Subject: Flat lithium iron phosphate cell for our stand-by modules

Hello,

We build battery modules that carry server halls through a mains failure until the generators take over. For the next module we need a sealed, rechargeable lithium iron phosphate cell, flat and rectangular, with both terminals on top. We will take one million a year.

Each cell must deliver 500 A for six minutes. It must hold at least 55 Ah when new, and its resistance must stay under 0.6 mΩ. The room is at 0 to 45 °C, and nothing cools the cells during a discharge.

Sixteen cells stand side by side on a flat floor, clamped broad face to broad face, so each must be insulated from its neighbours. A cell may be at most 145 mm wide, 40 mm thick and 195 mm high over its terminals, and may weigh 1.9 kg.

Our busbars are aluminium and are laser-welded on. The terminals must sit 70 mm apart, centred on the top, with their faces level within 0.2 mm. Each must take a weld ring 12 mm across and show a centre mark to the welder's camera. The welding jig presses each terminal down with 300 N. We want at least 6 mm of insulating surface between a terminal and any other bare metal.

If a cell is abused and makes gas, it must let it out at the top only, at 0.6 to 1.2 MPa. It need not work afterwards. Nobody will open or repair a cell.

We know the limits of your cell plant: the presses do shallow work only, and electrodes can be coated as cut sheets but not as a running web. Please design within that.

Regards,
Module engineering

The designer's answer:

**What six minutes at 500 A asks**

The duty takes 500 A × 0.1 h = 50 Ah. I size the metal path for 600 A, a fifth more. That would take 60 Ah in six minutes, so I aim a little above 60 Ah.

For resistance I set myself 0.5 mΩ. At 500 A the loss is 500² × 0.0005 = 125 W. With no cooling, the cell's own mass must store that heat.

The mechanical cases are 300 N down on a terminal and gas at up to 1.2 MPa. That gas pushes a terminal up with 1.2 × π/4 × 16² = 241 N over a 16 mm seal.

**Mass fills up before the room does**

A cell of this kind weighs about 2.1 kg per litre. A body of 145 × 40 × 189 mm, which fills the space allowed, is 1.1 litres and would weigh 2.3 kg. The mass limit allows 0.9 litres. I take 130 × 36 × 171 mm, which is 0.80 litres.

The case is aluminium 3003. Steel of the same thicknesses would add about 280 g and bring the cell to 1.98 kg.

**Cut sheets, so stacks and not a roll**

A wound roll needs long coated strips, which the plant cannot make. I stack cut sheets in a Z-folded separator instead. This also fills the corners that a roll leaves empty.

A cathode's coated field is 121 × 151.4 mm. With 138 sheets coated on both faces, the area is 5.05 m². At 1.27 mAh/cm² that gives 64 Ah. The anodes are 1.5 mm larger all round, so that no lithium plates at an edge.

The sheets form two stacks, each of 69 cathodes and 70 anodes. One stack would gather 139 tabs of 0.018 mm into a bundle 2.5 mm thick, and folding it back would need 5 mm. Only 3 mm is free under the connectors. Two stacks halve the bundle to 1.26 mm, which doubles back in about 2.5 mm if it is folded tight.

Discharged, the wrapped stacks measure 34.2 mm in a bore of 34.8 mm. Charging swells them by an estimated 0.8 mm, so the module's clamp must hold the last 0.2 mm.

**A deep case from shallow presses**

A can 171 mm deep would normally be drawn in one piece, but these presses cannot do that. I saw seamless drawn tube with a 0.6 mm wall, mill both ends square, and close them with a stamped base and lid. The price is a second welded seam, and so a second place to leak. Each cell therefore needs a leak test before filling, which isn't planned yet.

Base and lid share one joint. A spigot with 0.1 mm clearance a side centres the plate, and a 0.8 mm brim lies on the tube's end, where a laser reaches it from the side.

**Taking the current through the lid**

Each post has a 12 mm stem of 113 mm², so 600 A is 5.3 A/mm². The positive post is aluminium. The negative must be copper where electrolyte wets it, because aluminium alloys with lithium at that potential. Your busbar is aluminium, though, and a laser weld between the two metals is brittle. So an aluminium head is friction-welded to the copper post, above the seal.

A post riveted from below would need a separate terminal plate, which puts one more joint in the current path. Instead the post drops in from above. Its flange squeezes a fluororubber ring from 1.5 to 1.2 mm, which is 20%. A stamped aluminium ring, welded into a seat in the lid, holds the flange down.

A collar of glass-filled PPS is moulded round post and ring. It keeps them 0.8 mm apart and stands on the lid as the post's stop. At 300 N the 29 mm² under the flange carries about 10 MPa.

The same 300 N sets two thicknesses. A plain plate sum puts a 2.5 mm lid at about 0.7 of yield, but a more cautious estimate has local yield starting at 185 N under one terminal. The lid is therefore 3.5 mm thick, which gives 185 × (3.5/2.5)² = 363 N at full thickness, for about 11 g and 1 mm of height. A top ring of 0.8 mm would start to yield at 262 N. At 1 mm it reaches 262 × 1/0.8 = 328 N, even if its strength rises only in line with its thickness.

Below the lid, 2 mm connectors are welded to the stems, and the tab bundles to the connectors. The tightest place is the copper foil at the tabs: 140 × 38 × 0.008 = 42.6 mm², or 14 A/mm² at 600 A. It is only a few millimetres long.

**Gas out, electrolyte in**

A soft aluminium disc under the lid's centre has a ring score of 11 mm with 0.05 mm left. At a shear strength of 50 MPa it opens at 4 × 0.05 × 50 / 11 = 0.91 MPa. An error of 0.01 mm in the score moves that to 0.73 or 1.09 MPa.

A polypropylene insulator under the lid has a slotted tray that keeps the stacks away from the opening, with windows in its sides for the gas. A cup in the same part breaks the jet of electrolyte under the fill hole. A rubber pin closes that hole, and a cap is welded over it.

**What a million a year asks of the shapes**

- Lid, base, rings, connectors, disc and cap are stamped, so they have shallow seats and one strip thickness each.
- Posts are cold-headed, so they have no undercuts. The negative one is then turned to remove the weld's flash.
- Insulator and collars are injection-moulded, with 1° of draft.
- Seals and pin are compression-moulded, parted away from the sealing faces.
- Wrap, patches, vent cover and spacer are die-cut.
- The outer film is shrink sleeving, so no lap lies under the clamp.
- Electrodes are laser-cut and then coated. Each needs its own tab welded on, 278 welds a cell, which is the heaviest load on the line.

Separator film, foil ribbon for the tabs, and PET and polyimide tapes are bought on the roll.

**From lid to sealed cell**

1. Mould the terminals. Weld the disc to the lid, then the terminals over their seals. Stake on the insulator and weld the connectors.
2. Build the stacks and gather their tabs. Weld them to the connectors with the stacks lying open like a book, then tape the welds.
3. Fold the stacks together, tape and wrap them, and add the bottom spacer.
4. Slide this core into the can, whose base is already welded, and weld the lid.
5. Bake, fill and form the cell. Press in the pin and weld the cap.
6. Apply base patch, outer film, vent cover and top patch.

**Check against your list**

- Size: met, 130.2 × 36.2 × 177.1 mm against 145 × 40 × 195 mm. Swelling adds about 0.2 mm to the thickness.
- Mass: met by estimate, 1.70 kg against 1.9 kg.
- Capacity: met by calculation, 64 Ah against 55 Ah.
- Resistance: to be tested. The metal path is an estimated 0.02 mΩ; the rest is in the electrodes.
- 500 A for six minutes, uncooled: to be tested. 125 W × 360 s in 1.70 kg at about 1 kJ/kg K is a rise of 26 K. From a 45 °C room that ends near 71 °C, which costs life. A further full discharge from there would end near 98 °C, so thermistors in your module must bar recharging until the cells have cooled, at the price of a longer wait before they can stand by again. Whether that wait suits you, and how many such hot discharges the cells must survive, I still have to ask you. At 0 °C the resistance is higher, so the duty must be tested there too.
- Terminals: pitch met, 70 mm. Weld ring of 12 mm met, on a flat 15.4 mm across with a 2 mm centre pit, which is also the camera's mark. Level within 0.2 mm is to be tested.
- 300 N on a terminal: not shown yet, and to be tested. By the cautious estimate, local yield starts at 363 N in the lid and at 328 N in the top ring, which leaves the ring only 9% in hand. But the terminal's seat and the insulator's recess leave the lid 2.2 mm thick round the post's hole, and the ring's weld softens the metal. Both parts must be recalculated for this before release, and thickened if they yield under 300 N.
- Insulating surface: met, about 8.5 mm over the collar against 6 mm.
- Insulation from neighbours: met, by 0.1 mm of PET on each cell, for the few volts between one cell and the next. Insulation of the whole string against your rack must come from the module.
- Venting at the top, 0.6 to 1.2 MPa: to be tested. The sum gives 0.73 to 1.09 MPa if the score is held to 0.01 mm and the metal's strength to 50 MPa, and the welded seams must outlast the disc. So must the top rings, whose strength against 241 N of gas plus the seal's squeeze is still to be calculated. The thin narrow walls will bulge first, and the lid may too; the cell is then scrap.
- One million a year: to be tested on the line, tab welding first. Its 278 million welds are about nine a second, day and night, so the number of welding heads has to be settled beforehand.
- Plant limits: met, with no deep drawing and no web coating.

The cell is always live and cannot be repaired, and its can floats electrically. The fuse, the thermistors and the voltage limits must be in your module.

design.py (build123d, millimetres) builds the pieces and their assembly, and ends with product, the parts list, where each made piece names the folder of its shop programs. Its other words: bodies: what moves as one, the first standing still; joins: how the copies of a body hold; flexible: thin and springy; order: each copy with the way it comes from, and how far; part_of: the larger machine; in_place: wound, tied or threaded where it sits; yearly: how many are made in a year; spec: the ratings, loads, sizes and flows of such a product; tools: tool points with their payload; fills: oil, gas, sand, potting or vacuum in a vessel, not drawn.

FILE: design.py
"""Prismatic LiFePO4 cell, 3.2 V, 60 Ah, 600 A, closed and welded as it is sold."""
from build123d import *

# Can and its outer insulation
WIDTH, THICK, HEIGHT, CORNER = 130, 36, 171, 2  # no standard governs this format
WALL, BASE = 0.6, 1.5
BRIM, SPIGOT_GAP, SPIGOT_LEAD = 0.8, 0.1, 0.3  # lid and base seat on the can's ends by their brims
FILM, TURN_TOP, TURN_BASE = 0.1, 3, 7  # the outer film laps the two patches by these margins
PATCH_T, PATCH_GAP = 0.3, 0.2
CODE, CODE_R, CODE_AT = 11.5, 0.5, (55.5, 2)
MARK_D, MARKS = 3.5, [(-60, 13), (60, 13)]

# Lid, vent and fill port
PITCH = 70
LID_T, POST_HOLE = 3.5, 13.7  # the lid carries 300 N on a terminal
SEAT, PLAY = 0.5, 0.1  # depth of the terminals' coined seats; play at all butt-welded seats
VENT_D, DISC_D, DISC_T = 12, 16, 0.3
SCORE_D, SCORE_W, SCORE_FLANK, SCORE_LEFT, HINGE_ANGLE = 11, 0.35, 60, 0.05, 30  # annealed before the last hit, tears near 0.9 MPa
COVER_D, COVER_HOLE, COVER_T = 14, 2, 0.2
FILL_X = -58
FILL_D, CAP_D, CAP_T, POCKET_D, POCKET_H = 3, 7, 0.6, 5.2, 0.8  # the pocket under the cap takes the pin's head
PIN_D, PIN_L, PIN_LEAD, PIN_HEAD_D, PIN_HEAD_H = 3.7, 4, 0.6, 4.4, 0.5  # 19% squeeze

# Terminals, with heights from the floor of their seats
FACE_D, FACE_Z, EDGE, PIT_D, PIT_DEPTH = 16, 6.4, 0.3, 2, 0.6
STEM_D, FLANGE_D, FLANGE_Z, BOND_Z = 12, 19.6, 2.8, 3.4
GLAND, GLAND_D, SEAL_T, SEAL_D, SEAL_NECK = 1.2, 17.6, 1.5, 16, 2  # 20% squeeze, 83% fill
RING_T, RING_FOOT_D = 1, 26.5
RING_D, RING_HOLE, RING_H, RING_R = 23.2, 17.6, 4.6, 0.3
FLANGE_FLATS, KEY_D, KEYS = 17.8, 1.8, 8  # six flats on the flange and notches in the ring's lip key the collar against 6 N m
COLLAR_D, COLLAR_H, COLLAR_R = 24.8, 5.4, 0.4
DIMPLE_D, DIMPLE_DEPTH, DIMPLE_PITCH = 1.5, 0.2, 20

# Under-lid insulator
PLATE_L, PLATE_W, PLATE_T, PLATE_R, DEPTH, DRAFT = 125, 30.5, 1, 1.5, 6, 1
RIM_D, RIM_BORE, RIM_H = 15.2, 12.5, 0.7
RIM_SEAT_D, WELD_RELIEF_D = 15.5, 15  # the rim's recess in the lid; the bore opens away from the post's weld
PEG_D, PEG_H, PEG_GRID = 2, 0.8, (25, 19, 2, 2)
STAKE_D, STAKE_H = 2.2, 0.7  # the pegs are staked into pits that widen inward
TRAY_L, WELL_R = 26, 1.25
SLOT_W, SLOT_L, SLOT_PITCH, SLOTS = 2, 22, 7, 3
WINDOW_W, WINDOW_PITCH, WINDOWS = 4.5, 6.5, 4
FOOT_L, FOOT_W = 6, 4.5
CUP_D, CUP_H, CUP_WINDOW = 8.5, 3.5, 4

# Two electrode stacks: 5.05 m2 of cathode at 1.27 mAh/cm2 give 64 Ah.
# Discharged they leave 0.6 in the can; charging swells them by about 0.8, against the walls and the module's clamp.
CATHODES = 69  # in each stack, with one anode more
CATHODE_FOIL, ANODE_FOIL, EMBOSS = 0.016, 0.008, 0.03  # aluminium, copper, and both over their embossed margins
CATHODE_COAT, ANODE_COAT = 0.05, 0.04  # on each face, after formation: LiFePO4 of 2.1 g/cm3, graphite of 1.3
SEPARATOR, STACK_W, OVERHANG, MARGIN = 0.02, 127, 1.5, 2.5  # separator overhangs anode (by MARGIN in height), and anode cathode
TAPE_W, TAPE_T, TAPE_PITCH, WELD_TAPE_W = 16, 0.05, 90, 25
CREASE, FLAP, FLAP_GAP, TACK_H = 0.1, 28, 0.02, 3  # the wrap's folds, lapped side flaps and land on the insulator
SPACER_L, SPACER_W, SPACER_T, SPACER_R = 127, 34, 0.5, 1
SPACER_HOLE, SPACER_GRID = 5, (20, 16, 6, 2)

# Current path, for 600 A over six minutes: 6.4 A/mm2 in the tabs, 5.3 in the posts, about 0.02 mOhm and 7 W in all
TAB_W, TAB_T, TAB_X = 38, 0.018, 33.5
FOLD_Y, FOLD_R, LAND, TAB_STAND = 13, 0.25, 6, 0.3  # the bundle's fold, weld land and height over the separator
LINK_L, LINK_W, LINK_T, LINK_R = 39, 28, 2, 1

CAN_Z = 2 * FILM
TOP = CAN_Z + HEIGHT
CAN_H = HEIGHT - 2 * BRIM
POSTS = [(-PITCH / 2, 0), (PITCH / 2, 0)]  # negative, positive
LINK_Z = SEAT - LID_T - PLATE_T - LINK_T
LINK_AT = (TAB_X - PITCH / 2, 0)
ANODE_T, CATHODE_T = ANODE_FOIL + 2 * ANODE_COAT, CATHODE_FOIL + 2 * CATHODE_COAT
LAYER = ANODE_T + CATHODE_T + 2 * SEPARATOR
STACK_T = CATHODES * LAYER + ANODE_T + 2 * SEPARATOR
STACK_Z = CAN_Z + BASE + SPACER_T + FILM
STACK_H = TOP - LID_T - DEPTH - STACK_Z  # the insulator's tray and feet bear on the stacks
HEADROOM = DEPTH - PLATE_T - LINK_T
UP, DOWN = (Align.CENTER, Align.CENTER, Align.MIN), (Align.CENTER, Align.CENTER, Align.MAX)

# The stem's chamfer stands proud of the connector, so that the weld has the connector's whole thickness
POST_FOOT = [(0, LINK_Z - EDGE), (STEM_D / 2 - EDGE, LINK_Z - EDGE), (STEM_D / 2, LINK_Z), (STEM_D / 2, GLAND), (FLANGE_D / 2, GLAND)]
POST_HEAD = [(FLANGE_D / 2, FLANGE_Z), (FACE_D / 2, FLANGE_Z), (FACE_D / 2, FACE_Z - EDGE), (FACE_D / 2 - EDGE, FACE_Z),
             (PIT_D / 2, FACE_Z), (0, FACE_Z - PIT_DEPTH)]

# The stack wrap, along the middle of its film: one side of its section, and the places of the inner and outer flaps
WRAP_Y, WRAP_R, TACK_Y = STACK_T + TAPE_T + FILM / 2, CREASE + FILM / 2, (PLATE_W + FILM) / 2
WRAP_H = STACK_H + DEPTH - 2 * FILM
WRAP_SIDE = [(WRAP_Y, -FILM / 2), (WRAP_Y, STACK_H + TAB_STAND), (TACK_Y, WRAP_H - TACK_H), (TACK_Y, WRAP_H)]
WRAP_X = STACK_W / 2 - 2 * CREASE
FLAP_X = [STACK_W / 2 + TAPE_T + FILM / 2 + k * (FILM + FLAP_GAP) for k in (0, 1)]
FLAP_Z = 3 * CREASE


def make_can():
    # Seamless drawn tube on a welded base, since the press cannot draw or iron a can this deep
    with BuildPart() as can:
        with BuildSketch():
            RectangleRounded(WIDTH, THICK, CORNER)
            offset(amount=-WALL, mode=Mode.SUBTRACT)
        extrude(amount=CAN_H)
    return can.part


def end_plate(thickness):
    """The spigot centres it in the can; the brim lies on the can's end and is laser-welded from the side."""
    with BuildPart() as plate:
        with BuildSketch():
            RectangleRounded(WIDTH, THICK, CORNER)
        extrude(amount=-BRIM)
        with BuildSketch():
            RectangleRounded(WIDTH, THICK, CORNER)
            offset(amount=-WALL - SPIGOT_GAP)
        extrude(amount=-thickness)
        chamfer(plate.edges().group_by(Axis.Z)[0], SPIGOT_LEAD)
    return plate.part


def make_can_base():
    return end_plate(BASE)


def make_outer_film():
    """A seamless adhesive-lined sleeve, shrunk on so that its ends turn in over the base patch and the lid."""
    with BuildPart() as film:
        with BuildSketch():
            RectangleRounded(WIDTH + 2 * FILM, THICK + 2 * FILM, CORNER + FILM)
        extrude(amount=TOP + FILM)
        fillet(film.edges().filter_by(Plane.XY), FILM)
        with BuildSketch(Plane.XY.offset(FILM)):
            RectangleRounded(WIDTH, THICK, CORNER)
        extrude(amount=TOP - FILM, mode=Mode.SUBTRACT)
        for z, turn in (0, TURN_BASE), (TOP, TURN_TOP):
            with BuildSketch(Plane.XY.offset(z)):
                RectangleRounded(WIDTH - 2 * turn, THICK - 2 * turn, CORNER)
            extrude(amount=FILM, mode=Mode.SUBTRACT)
    return film.part


def make_base_patch():
    # Covers the whole base, under the turned end of the outer film
    with BuildPart() as patch:
        with BuildSketch():
            RectangleRounded(WIDTH, THICK, CORNER)
        extrude(amount=FILM)
    return patch.part


def make_stack_wrap():
    """Folded under the stacks, lapped on both narrow faces, and drawn in to be heat-tacked along the insulator's sides."""
    with BuildPart() as wrap:
        with BuildSketch(Plane.YZ):
            with BuildLine():
                FilletPolyline(*[(-y, z) for y, z in reversed(WRAP_SIDE)], *WRAP_SIDE, radius=WRAP_R)
            trace(line_width=FILM)
        extrude(amount=WRAP_X, both=True)
        for x, side in zip(FLAP_X, (-1, 1)):
            with BuildSketch(Plane.XY.offset(FLAP_Z)):
                with BuildLine():
                    FilletPolyline((-x, side * (WRAP_Y - FLAP)), (-x, side * WRAP_Y), (x, side * WRAP_Y), (x, side * (WRAP_Y - FLAP)), radius=WRAP_R)
                trace(line_width=FILM)
            extrude(amount=STACK_H - FLAP_Z)
    return wrap.part


def staked_pegs():
    with BuildPart() as pegs:
        with Locations(*POSTS), GridLocations(*PEG_GRID):
            Cone((PEG_D + PLAY) / 2, STAKE_D / 2, STAKE_H, align=UP)
    return pegs.part


def make_lid():
    with BuildPart() as lid:
        add(end_plate(LID_T))
        with Locations(*POSTS):
            CounterBoreHole(POST_HOLE / 2, (RING_FOOT_D + PLAY) / 2, SEAT)
        with Locations((FILL_X, 0)):
            CounterBoreHole(FILL_D / 2, (CAP_D + PLAY) / 2, CAP_T)
            Hole(POCKET_D / 2, CAP_T + POCKET_H)
        with Locations(Location((0, 0, -LID_T), (180, 0, 0))):
            CounterBoreHole(VENT_D / 2, (DISC_D + PLAY) / 2, DISC_T)
            with Locations(*POSTS):
                Hole(RIM_SEAT_D / 2, RIM_H + PLAY)
        with Locations((0, 0, -LID_T)):
            add(staked_pegs(), mode=Mode.SUBTRACT)
    return lid.part


def make_burst_disc():
    with BuildPart() as disc:
        Cylinder(DISC_D / 2, DISC_T, align=UP)
        with BuildSketch(Plane.XZ), Locations((SCORE_D / 2, DISC_T)):
            Trapezoid(SCORE_W, DISC_T - SCORE_LEFT, SCORE_FLANK, rotation=180, align=(Align.CENTER, Align.MIN))
        revolve(revolution_arc=360 - HINGE_ANGLE, mode=Mode.SUBTRACT)  # the unscored arc keeps the flap
    return disc.part


def make_vent_cover():
    with BuildPart() as cover:
        Cylinder(COVER_D / 2, COVER_T, align=UP)
        Hole(COVER_HOLE / 2)
    return cover.part


def make_fill_pin():
    """At its free diameter. The head stops it going in, the cap coming out."""
    with BuildPart() as pin:
        Cylinder(PIN_D / 2, PIN_L, align=DOWN)
        chamfer(pin.edges().sort_by(Axis.Z)[0], PIN_LEAD)
        Cylinder(PIN_HEAD_D / 2, PIN_HEAD_H, align=UP)
    return pin.part


def make_fill_cap():
    with BuildPart() as cap:
        Cylinder(CAP_D / 2, CAP_T, align=UP)
    return cap.part


def make_top_patch():
    with BuildPart() as patch:
        with BuildSketch():
            RectangleRounded(WIDTH, THICK, CORNER)
            Circle(COVER_D / 2 + PATCH_GAP, mode=Mode.SUBTRACT)
            with Locations(*POSTS):
                Circle(RING_FOOT_D / 2 + PATCH_GAP, mode=Mode.SUBTRACT)
            with Locations(CODE_AT):  # window for the cell's code
                RectangleRounded(CODE, CODE, CODE_R, mode=Mode.SUBTRACT)
            with Locations(*MARKS):  # windows for the polarity marks
                Circle(MARK_D / 2, mode=Mode.SUBTRACT)
        extrude(amount=PATCH_T)
    return patch.part


def make_positive_post():
    """The flat face takes a laser-welded busbar, which the pit centres."""
    with BuildPart() as post:
        with BuildSketch(Plane.XZ):
            Polygon(*POST_FOOT, *POST_HEAD, align=None)
        revolve()
        with BuildSketch():
            RegularPolygon(FLANGE_FLATS / 2, 6, major_radius=False)
        extrude(amount=FACE_Z, both=True, mode=Mode.INTERSECT)
    return post.part


def make_negative_post():
    """The copper stem and whole flange, which the electrolyte wets."""
    with BuildPart() as post:
        add(make_positive_post())
        split(bisect_by=Plane.XY.offset(BOND_Z), keep=Keep.BOTTOM)
    return post.part


def make_negative_head():
    """Takes the busbar: an aluminium slug, friction-welded on the copper and then turned to size."""
    with BuildPart() as head:
        add(make_positive_post())
        split(bisect_by=Plane.XY.offset(BOND_Z), keep=Keep.TOP)
    return head.part


def make_top_ring():
    """Its foot is welded into the lid; its lip holds the post's flange down on the seal."""
    inner, outer, under = RING_D / 2 - RING_T, RING_D / 2, RING_H - RING_T
    with BuildPart() as ring:
        with BuildSketch(Plane.XZ) as section:
            Polygon((inner, 0), (RING_FOOT_D / 2, 0), (RING_FOOT_D / 2, RING_T), (outer, RING_T), (outer, RING_H),
                    (RING_HOLE / 2, RING_H), (RING_HOLE / 2, under), (inner, under), align=None)
            for inside, outside in ((outer, RING_T), (inner, 0)), ((inner, under), (outer, RING_H)):
                fillet(section.vertices().sort_by_distance(inside)[0], RING_R)
                fillet(section.vertices().sort_by_distance(outside)[0], RING_R + RING_T)
        revolve()
        with PolarLocations(RING_HOLE / 2, KEYS):
            Hole(KEY_D / 2)
    return ring.part


def make_collar():
    """Moulded round post and top ring, which it keeps apart; it reaches under the flange and stands on the lid as the post's hard stop."""
    with BuildPart() as collar:
        with BuildSketch(Plane.XY.offset(RING_T)):
            Circle(COLLAR_D / 2)
        extrude(amount=COLLAR_H - RING_T, taper=DRAFT)
        fillet(collar.edges().sort_by(Axis.Z)[-1], COLLAR_R)
        with Locations((0, 0, COLLAR_H)), GridLocations(DIMPLE_PITCH, 0, 2, 1):
            Hole(DIMPLE_D / 2, DIMPLE_DEPTH)
        Cylinder(RING_D / 2 - RING_T, RING_T, align=UP)
        Cylinder(GLAND_D / 2, GLAND, align=UP, mode=Mode.SUBTRACT)  # room for the seal to bulge
        add([make_positive_post(), make_top_ring()], mode=Mode.SUBTRACT)
    return collar.part


def make_seal_ring():
    """At its free thickness."""
    with BuildPart() as seal:
        Cylinder(SEAL_D / 2, SEAL_T, align=UP)
        Cylinder((POST_HOLE - PLAY) / 2, SEAL_NECK, align=DOWN)
        Hole(STEM_D / 2)
    return seal.part


def wells(inset=0):
    """Vent tray, corner feet and fill cup under the insulator; set in by a wall, their hollows."""
    with BuildPart() as part:
        with BuildSketch():
            RectangleRounded(TRAY_L - 2 * inset, PLATE_W - 2 * inset, PLATE_R - inset)
            with GridLocations(PLATE_L - FOOT_L, PLATE_W - FOOT_W, 2, 2):
                RectangleRounded(FOOT_L - 2 * inset, FOOT_W - 2 * inset, PLATE_R - inset)
        extrude(amount=inset - DEPTH, taper=DRAFT)
        fillet(part.edges().group_by(Axis.Z)[0], WELL_R - inset)
        with BuildSketch(), Locations((FILL_X, 0)):
            Circle(CUP_D / 2 - inset)
        extrude(amount=inset - CUP_H, taper=DRAFT)
    return part.part


def make_insulator():
    with BuildPart() as plate:
        with BuildSketch():
            RectangleRounded(PLATE_L, PLATE_W, PLATE_R)
        extrude(amount=-PLATE_T, taper=DRAFT)
        add(wells())
        add(wells(PLATE_T), mode=Mode.SUBTRACT)
        with BuildSketch(Plane.XY.offset(-PLATE_T)):  # ways for gas and electrolyte
            with GridLocations(SLOT_PITCH, 0, SLOTS, 1):
                Rectangle(SLOT_W, SLOT_L)
            with GridLocations(TRAY_L - PLATE_T, WINDOW_PITCH, 2, WINDOWS):
                Rectangle(2 * PLATE_T, WINDOW_W)
            with Locations((FILL_X, 0)), GridLocations(0, CUP_D, 1, 2):
                Rectangle(CUP_WINDOW, CUP_WINDOW)
        extrude(amount=-DEPTH, taper=-DRAFT, mode=Mode.SUBTRACT)
        with Locations(*POSTS):
            Cylinder(RIM_D / 2, RIM_H, align=UP)
            Hole(RIM_BORE / 2)
            Cone(WELD_RELIEF_D / 2, RIM_BORE / 2, PLATE_T, align=DOWN, mode=Mode.SUBTRACT)
        add(staked_pegs())
    return plate.part


def make_connector():
    with BuildPart() as link:
        with BuildSketch(), Locations(LINK_AT):
            RectangleRounded(LINK_L, LINK_W, LINK_R)
        extrude(amount=LINK_T)
        Hole((STEM_D + PLAY) / 2)
    return link.part


def make_tab_lead(count):
    """One stack's soft foil tabs: gathered, welded ultrasonically into a solid land that laps the connector, and folded into a slack loop."""
    # Each tab is lap-welded to its sheet's bare margin before stacking, where most makers notch it from the web
    # Where the plies lie on each other they are drawn as one
    bundle, middle = count * TAB_T, (STACK_T + EMBOSS + TAB_T) / 2
    fold_z = HEADROOM - bundle - FOLD_R
    inner, outer = (middle + side * ((count - 1) * LAYER + TAB_T) / 2 for side in (-1, 1))
    with BuildPart() as lead:
        with BuildSketch(Plane.YZ):
            Polygon((inner, TAB_STAND), (outer, TAB_STAND), (FOLD_Y, HEADROOM), (inner, HEADROOM), align=None)
            with Locations((FOLD_Y, fold_z)):
                Circle(FOLD_R + bundle)
            Polygon((0, TAB_STAND + TAB_T), (FOLD_Y, fold_z - FOLD_R), (FOLD_Y, 2 * HEADROOM), (0, 2 * HEADROOM), align=None, mode=Mode.SUBTRACT)
            Rectangle(THICK, 2 * TAB_STAND, mode=Mode.SUBTRACT)
            with Locations((FOLD_Y, fold_z)):
                Circle(FOLD_R, mode=Mode.SUBTRACT)
            with Locations((FOLD_Y, HEADROOM)):
                Rectangle(LAND, bundle, align=Align.MAX)
            with Locations((middle, TAB_STAND)), GridLocations(LAYER, 0, count, 1):
                Rectangle(TAB_T, TAB_STAND + MARGIN, align=(Align.CENTER, Align.MAX))
        extrude(amount=TAB_W / 2, both=True)
    return lead.part


def electrode_outline(inset, tab_x):
    """The coated field, and above it the bare margin that takes the tab."""
    x, foot, top = STACK_W / 2 - OVERHANG - inset, MARGIN + inset, STACK_H - MARGIN - inset
    left, right = tab_x - TAB_W / 2, tab_x + TAB_W / 2
    return [(-x, foot), (x, foot), (x, top), (right, top), (right, STACK_H), (left, STACK_H), (left, top), (-x, top)]


ANODE, CATHODE = electrode_outline(0, -TAB_X), electrode_outline(OVERHANG, TAB_X)


def make_electrode_sheet(outline, foil):
    # Only the foil is drawn; its coats fill the rest of its pocket in the separator
    with BuildPart() as sheet:
        with BuildSketch():
            Polygon(*outline, align=None)
        extrude(amount=foil / 2, both=True)
        with BuildSketch():  # fine embossed ribs stiffen the bare margin; drawn as their envelope
            Polygon(*outline, align=None)
            split(bisect_by=Plane.ZX.offset(STACK_H - MARGIN))
        extrude(amount=EMBOSS / 2, both=True)
    return sheet.part


def make_separator():
    """One strip in Z-folds: anodes lie in the pockets open to the left, cathodes in those open to the right."""
    with BuildPart() as separator:
        with BuildSketch():
            Rectangle(STACK_W, STACK_T)
            with Locations((-SEPARATOR, 0)), GridLocations(0, LAYER, 1, CATHODES + 1):
                Rectangle(STACK_W, ANODE_T, mode=Mode.SUBTRACT)
            with Locations((SEPARATOR, 0)), GridLocations(0, LAYER, 1, CATHODES):
                Rectangle(STACK_W, CATHODE_T, mode=Mode.SUBTRACT)
        extrude(amount=STACK_H)
    return separator.part


def make_stack_tape():
    """An adhesive band that holds both stacks together."""
    with BuildPart() as tape:
        Box(STACK_W + 2 * TAPE_T, 2 * (STACK_T + TAPE_T), TAPE_W)
        Box(STACK_W, 2 * STACK_T, TAPE_W, mode=Mode.SUBTRACT)
    return tape.part


def make_weld_tape():
    """Covers one pole's two tab welds and its post weld."""
    with BuildPart() as tape:
        Box(TAB_W, WELD_TAPE_W, TAPE_T, align=DOWN)
    return tape.part


def make_bottom_spacer():
    with BuildPart() as spacer:
        with BuildSketch():
            RectangleRounded(SPACER_L, SPACER_W, SPACER_R)
        extrude(amount=SPACER_T)
        with GridLocations(*SPACER_GRID):
            Hole(SPACER_HOLE / 2)
    return spacer.part


if __name__ == "__main__":
    minus, plus = poles = [Location((x, y, TOP - SEAT)) for x, y in POSTS]
    to_link = Location((0, 0, LINK_Z))
    minus_tabs, plus_tabs = tabs = [Location((x, 0, STACK_Z + STACK_H)) for x in (-TAB_X, TAB_X)]
    lands = [at * Location((0, 0, HEADROOM - count * TAB_T)) for at, count in zip(tabs, (CATHODES + 1, CATHODES))]
    sides, upright = [Rotation(0, 0, 180), Rotation(0, 0, 0)], Rotation(90, 0, 0)
    stacks = [Location((0, y, STACK_Z)) for y in (-STACK_T / 2, STACK_T / 2)]
    bands = [Location((0, 0, STACK_Z + (STACK_H + z) / 2)) for z in (-TAPE_PITCH, TAPE_PITCH)]
    collar, link, separator = make_collar(), make_connector(), make_separator()
    anode, cathode = make_electrode_sheet(ANODE, ANODE_FOIL), make_electrode_sheet(CATHODE, CATHODE_FOIL)
    minus_lead, plus_lead = make_tab_lead(CATHODES + 1), make_tab_lead(CATHODES)
    assembly = Compound(children=[
        Location((0, 0, CAN_Z + BRIM)) * make_can(),  # Can-1
        Location((0, 0, CAN_Z), (180, 0, 0)) * make_can_base(),  # Can base-1
        Location((0, 0, 0)) * make_outer_film(),  # Outer film-1
        Location((0, 0, FILM)) * make_base_patch(),  # Base patch-1
        Location((0, 0, TOP)) * make_lid(),  # Lid-1
        Location((0, 0, TOP + FILM)) * make_top_patch(),  # Top patch-1
        Location((0, 0, TOP)) * make_vent_cover(),  # Vent cover-1
        Location((0, 0, TOP - LID_T)) * make_burst_disc(),  # Burst disc-1
        Location((FILL_X, 0, TOP - CAP_T - POCKET_H)) * make_fill_pin(),  # Fill pin-1
        Location((FILL_X, 0, TOP - CAP_T)) * make_fill_cap(),  # Fill cap-1
        Location((0, 0, TOP - LID_T)) * make_insulator(),  # Insulator-1
        plus * make_positive_post(),  # Positive post-1
        minus * make_negative_post(),  # Negative post-1
        minus * make_negative_head(),  # Negative head-1
        plus * collar,  # Positive collar-1
        minus * collar,  # Negative collar-1
        *[pole * make_top_ring() for pole in poles],  # Top ring
        *[pole * make_seal_ring() for pole in poles],  # Seal ring
        plus * to_link * link,  # Positive connector-1
        minus * to_link * sides[0] * link,  # Negative connector-1
        *[land * make_weld_tape() for land in lands],  # Weld tape
        *[plus_tabs * side * plus_lead for side in sides],  # Positive tab lead
        *[minus_tabs * side * minus_lead for side in sides],  # Negative tab lead
        *[stack * at * upright * anode for stack in stacks for at in GridLocations(0, LAYER, 1, CATHODES + 1)],  # Anode sheet
        *[stack * at * upright * cathode for stack in stacks for at in GridLocations(0, LAYER, 1, CATHODES)],  # Cathode sheet
        *[stack * separator for stack in stacks],  # Separator
        *[band * make_stack_tape() for band in bands],  # Stack tape
        Location((0, 0, STACK_Z)) * make_stack_wrap(),  # Stack wrap-1
        Location((0, 0, CAN_Z + BASE)) * make_bottom_spacer(),  # Bottom spacer-1
    ])

ABOVE, BELOW, LEFT, RIGHT = (0, 0, 1), (0, 0, -1), (-1, 0, 0), (1, 0, 0)
AL_3003, AL_1050, COPPER = "aluminium 3003-H14", "aluminium 1050-H14", "copper ETP"


def piece(folder, material, finish, **more):
    return {"folder": folder, "material": material, "finish": finish, **more}


def put(*copies, way=ABOVE, travel=20):
    return {"put": list(copies), "from": way, "travel": travel}


def sheets(kind, stack):
    count = CATHODES + (kind == "Anode")
    return [f"{kind} sheet-{(stack - 1) * count + k + 1}" for k in range(count)]


def stacking(n):
    """Anodes and cathodes go into the folds in turn; then their tabs are gathered into the leads."""
    first, *anodes = (put(sheet, way=LEFT, travel=WIDTH) for sheet in sheets("Anode", n))
    cathodes = (put(sheet, way=RIGHT, travel=WIDTH) for sheet in sheets("Cathode", n))
    return [put(f"Separator-{n}"), first, *(step for pair in zip(cathodes, anodes) for step in pair),
            put(f"Negative tab lead-{n}", f"Positive tab lead-{n}")]


product = {
    "name": "Prismatic LiFePO4 cell 3.2 V 60 Ah",
    "yearly": 1000000,
    "part_of": "battery module",
    "pieces": {
        "Can": piece("can", AL_3003, "aluminium"),
        "Can base": piece("can_base", AL_3003, "aluminium"),
        "Outer film": piece("outer_film", "PET", "#3549c8 plastic", set=True),
        "Base patch": piece("base_patch", "PET", "#3549c8 plastic"),
        "Lid": piece("lid", AL_3003, "aluminium"),
        "Top patch": piece("top_patch", "PC V0", "black plastic"),
        "Vent cover": piece("vent_cover", "PET", "#4596bc plastic"),
        "Burst disc": piece("burst_disc", AL_1050, "aluminium"),
        "Fill pin": piece("fill_pin", "rubber FKM", "black rubber"),
        "Fill cap": piece("fill_cap", AL_3003, "aluminium"),
        "Insulator": piece("insulator", "PP", "white plastic", set=True),
        "Positive post": piece("positive_post", AL_1050, "aluminium"),
        "Negative post": piece("negative_post", COPPER, "copper"),
        "Negative head": piece("negative_head", AL_1050, "aluminium"),
        "Positive collar": piece("collar", "PPS-GF40", "#f0eec4 plastic"),
        "Negative collar": piece("collar", "PPS-GF40", "#4a4a4a plastic"),
        "Top ring": piece("top_ring", AL_3003, "aluminium"),
        "Seal ring": piece("seal_ring", "rubber FKM", "black rubber"),
        "Positive connector": piece("positive_connector", AL_1050, "aluminium"),
        "Negative connector": piece("negative_connector", COPPER, "copper"),
        "Cathode sheet": piece("cathode_sheet", AL_1050, "black paint"),
        "Anode sheet": piece("anode_sheet", COPPER, "dark grey paint"),
        "Stack wrap": piece("stack_wrap", "PP", "white plastic", flexible=True),
        "Bottom spacer": piece("bottom_spacer", "PP", "white plastic"),
        # Bought on the roll, cut to length on the stacking line, and drawn as folded in the cell
        "Separator": {"bought": "microporous PP separator film 20 um", "material": "PP", "finish": "white plastic", "grams": 31, "flexible": True},
        "Positive tab lead": {"bought": "soft aluminium foil ribbon 38 x 0.018", "material": AL_1050, "finish": "aluminium", "grams": 2.2},
        "Negative tab lead": {"bought": "soft copper foil ribbon 38 x 0.018", "material": COPPER, "finish": "copper", "grams": 7.3},
        "Stack tape": {"bought": "adhesive PET tape 16 x 0.05", "material": "PET", "finish": "green plastic", "grams": 0.3, "flexible": True},
        "Weld tape": {"bought": "adhesive polyimide tape 25 x 0.05", "material": "polyimide film", "finish": "#c8801e plastic", "grams": 0.07, "flexible": True},
    },
    "bodies": {"cell": []},
    "joins": [
        # Laser welds
        ["Can base-1", "Can-1", "weld"],
        *[[copy, "Lid-1", "weld"] for copy in ("Can-1", "Burst disc-1", "Fill cap-1", "Top ring-1", "Top ring-2")],
        *[[f"{pole} connector-1", f"{pole} post-1", "weld"] for pole in ("Negative", "Positive")],
        *[[f"{pole} tab lead-{n}", f"{pole} connector-1", "weld"] for pole in ("Negative", "Positive") for n in (1, 2)],
        # Ultrasonic lap welds
        *[[sheet, f"Negative tab lead-{n}", "weld"] for n in (1, 2) for sheet in sheets("Anode", n)],
        *[[sheet, f"Positive tab lead-{n}", "weld"] for n in (1, 2) for sheet in sheets("Cathode", n)],
        ["Negative head-1", "Negative post-1", "weld"],  # a solid-state friction weld
        ["Stack wrap-1", "Insulator-1", "weld"], ["Bottom spacer-1", "Stack wrap-1", "weld"],  # heat tacks
        *[["Negative collar-1", insert, "overmould"] for insert in ("Negative post-1", "Negative head-1", "Top ring-1")],
        ["Positive collar-1", "Positive post-1", "overmould"], ["Positive collar-1", "Top ring-2", "overmould"],
        ["Fill pin-1", "Lid-1", "press"], ["Insulator-1", "Lid-1", "stake"],
        # Self-adhesive tapes and films
        *[[f"Stack tape-{k}", f"Separator-{n}", "glue"] for k in (1, 2) for n in (1, 2)],
        *[[f"Weld tape-{k}", f"{pole} tab lead-{n}", "glue"] for k, pole in ((1, "Negative"), (2, "Positive")) for n in (1, 2)],
        ["Outer film-1", "Can-1", "glue"], ["Base patch-1", "Can base-1", "glue"], ["Base patch-1", "Outer film-1", "glue"],
        ["Top patch-1", "Lid-1", "glue"], ["Top patch-1", "Outer film-1", "glue"], ["Vent cover-1", "Lid-1", "glue"],
    ],
    "order": [
        # Collars are moulded in place; separators and wrap are folded on, not slid on
        {"group": "negative terminal", "steps": [put("Negative post-1"), put("Negative head-1"), put("Top ring-1"), put("Negative collar-1")]},
        {"group": "positive terminal", "steps": [put("Positive post-1"), put("Top ring-2"), put("Positive collar-1")]},
        *[{"group": f"stack {n}", "steps": stacking(n)} for n in (1, 2)],
        {"group": "core", "steps": [
            put("Lid-1"), put("Burst disc-1", way=BELOW), put("Seal ring-1", "Seal ring-2"),
            put("@negative terminal"), put("@positive terminal"), put("Insulator-1", way=BELOW),
            put("Negative connector-1", "Positive connector-1", way=BELOW),
            # The stacks lie open like a book while their leads are welded and taped, and are then swung together
            put("@stack 1", way=BELOW), put("@stack 2", way=BELOW),
            put("Weld tape-1", way=LEFT, travel=PITCH), put("Weld tape-2", way=RIGHT, travel=PITCH),
            {"put": ["Stack tape-1", "Stack tape-2"], "in_place": "wound"},
            put("Stack wrap-1", way=BELOW, travel=TOP), put("Bottom spacer-1", way=BELOW)]},
        put("Can base-1"), put("Can-1"), put("@core", travel=TOP + DEPTH),
        put("Fill pin-1"), put("Fill cap-1"),  # after baking, filling and formation
        put("Base patch-1", way=BELOW), put("Outer film-1", way=BELOW, travel=TOP + DEPTH), put("Vent cover-1"), put("Top patch-1"),
    ],
    "fills": [{"in": "Can-1", "of": "electrolyte, LiPF6 in carbonates", "litres": 0.23}],  # mostly in the pores of coats and separator
    # The cell is always live and its can floats; the module carries the fuse, thermistors and voltage limits.
    # 600 A is a duty of six minutes, whose heat the cell's mass stores; 180 W is the loss at the 0.5 mOhm limit.
    # The mass includes the sheets' coats: 530 g of LiFePO4 and 280 g of graphite.
    "spec": {"volts": 3.2, "amps": 600, "run_hours": 0.1, "hz": 0, "ka": 6.4, "watts_lost": 180, "cooling": "air", "grams": 1700,
             "size": [WIDTH + 2 * FILM, THICK + 2 * FILM, TOP - SEAT + FACE_Z],
             # Faces for the module's clamp and busbars; none has a standard
             "mates": [["Can-1", "prismatic 60"], ["Positive post-1", "busbar weld face 16"], ["Negative head-1", "busbar weld face 16"]],
             "swap": {"pull": ABOVE, "grip": "Can-1", "live": False, "tools": True},
             "loads": [{"on": post, "newtons": 300, "way": BELOW} for post in ("Positive post-1", "Negative head-1")]},
}
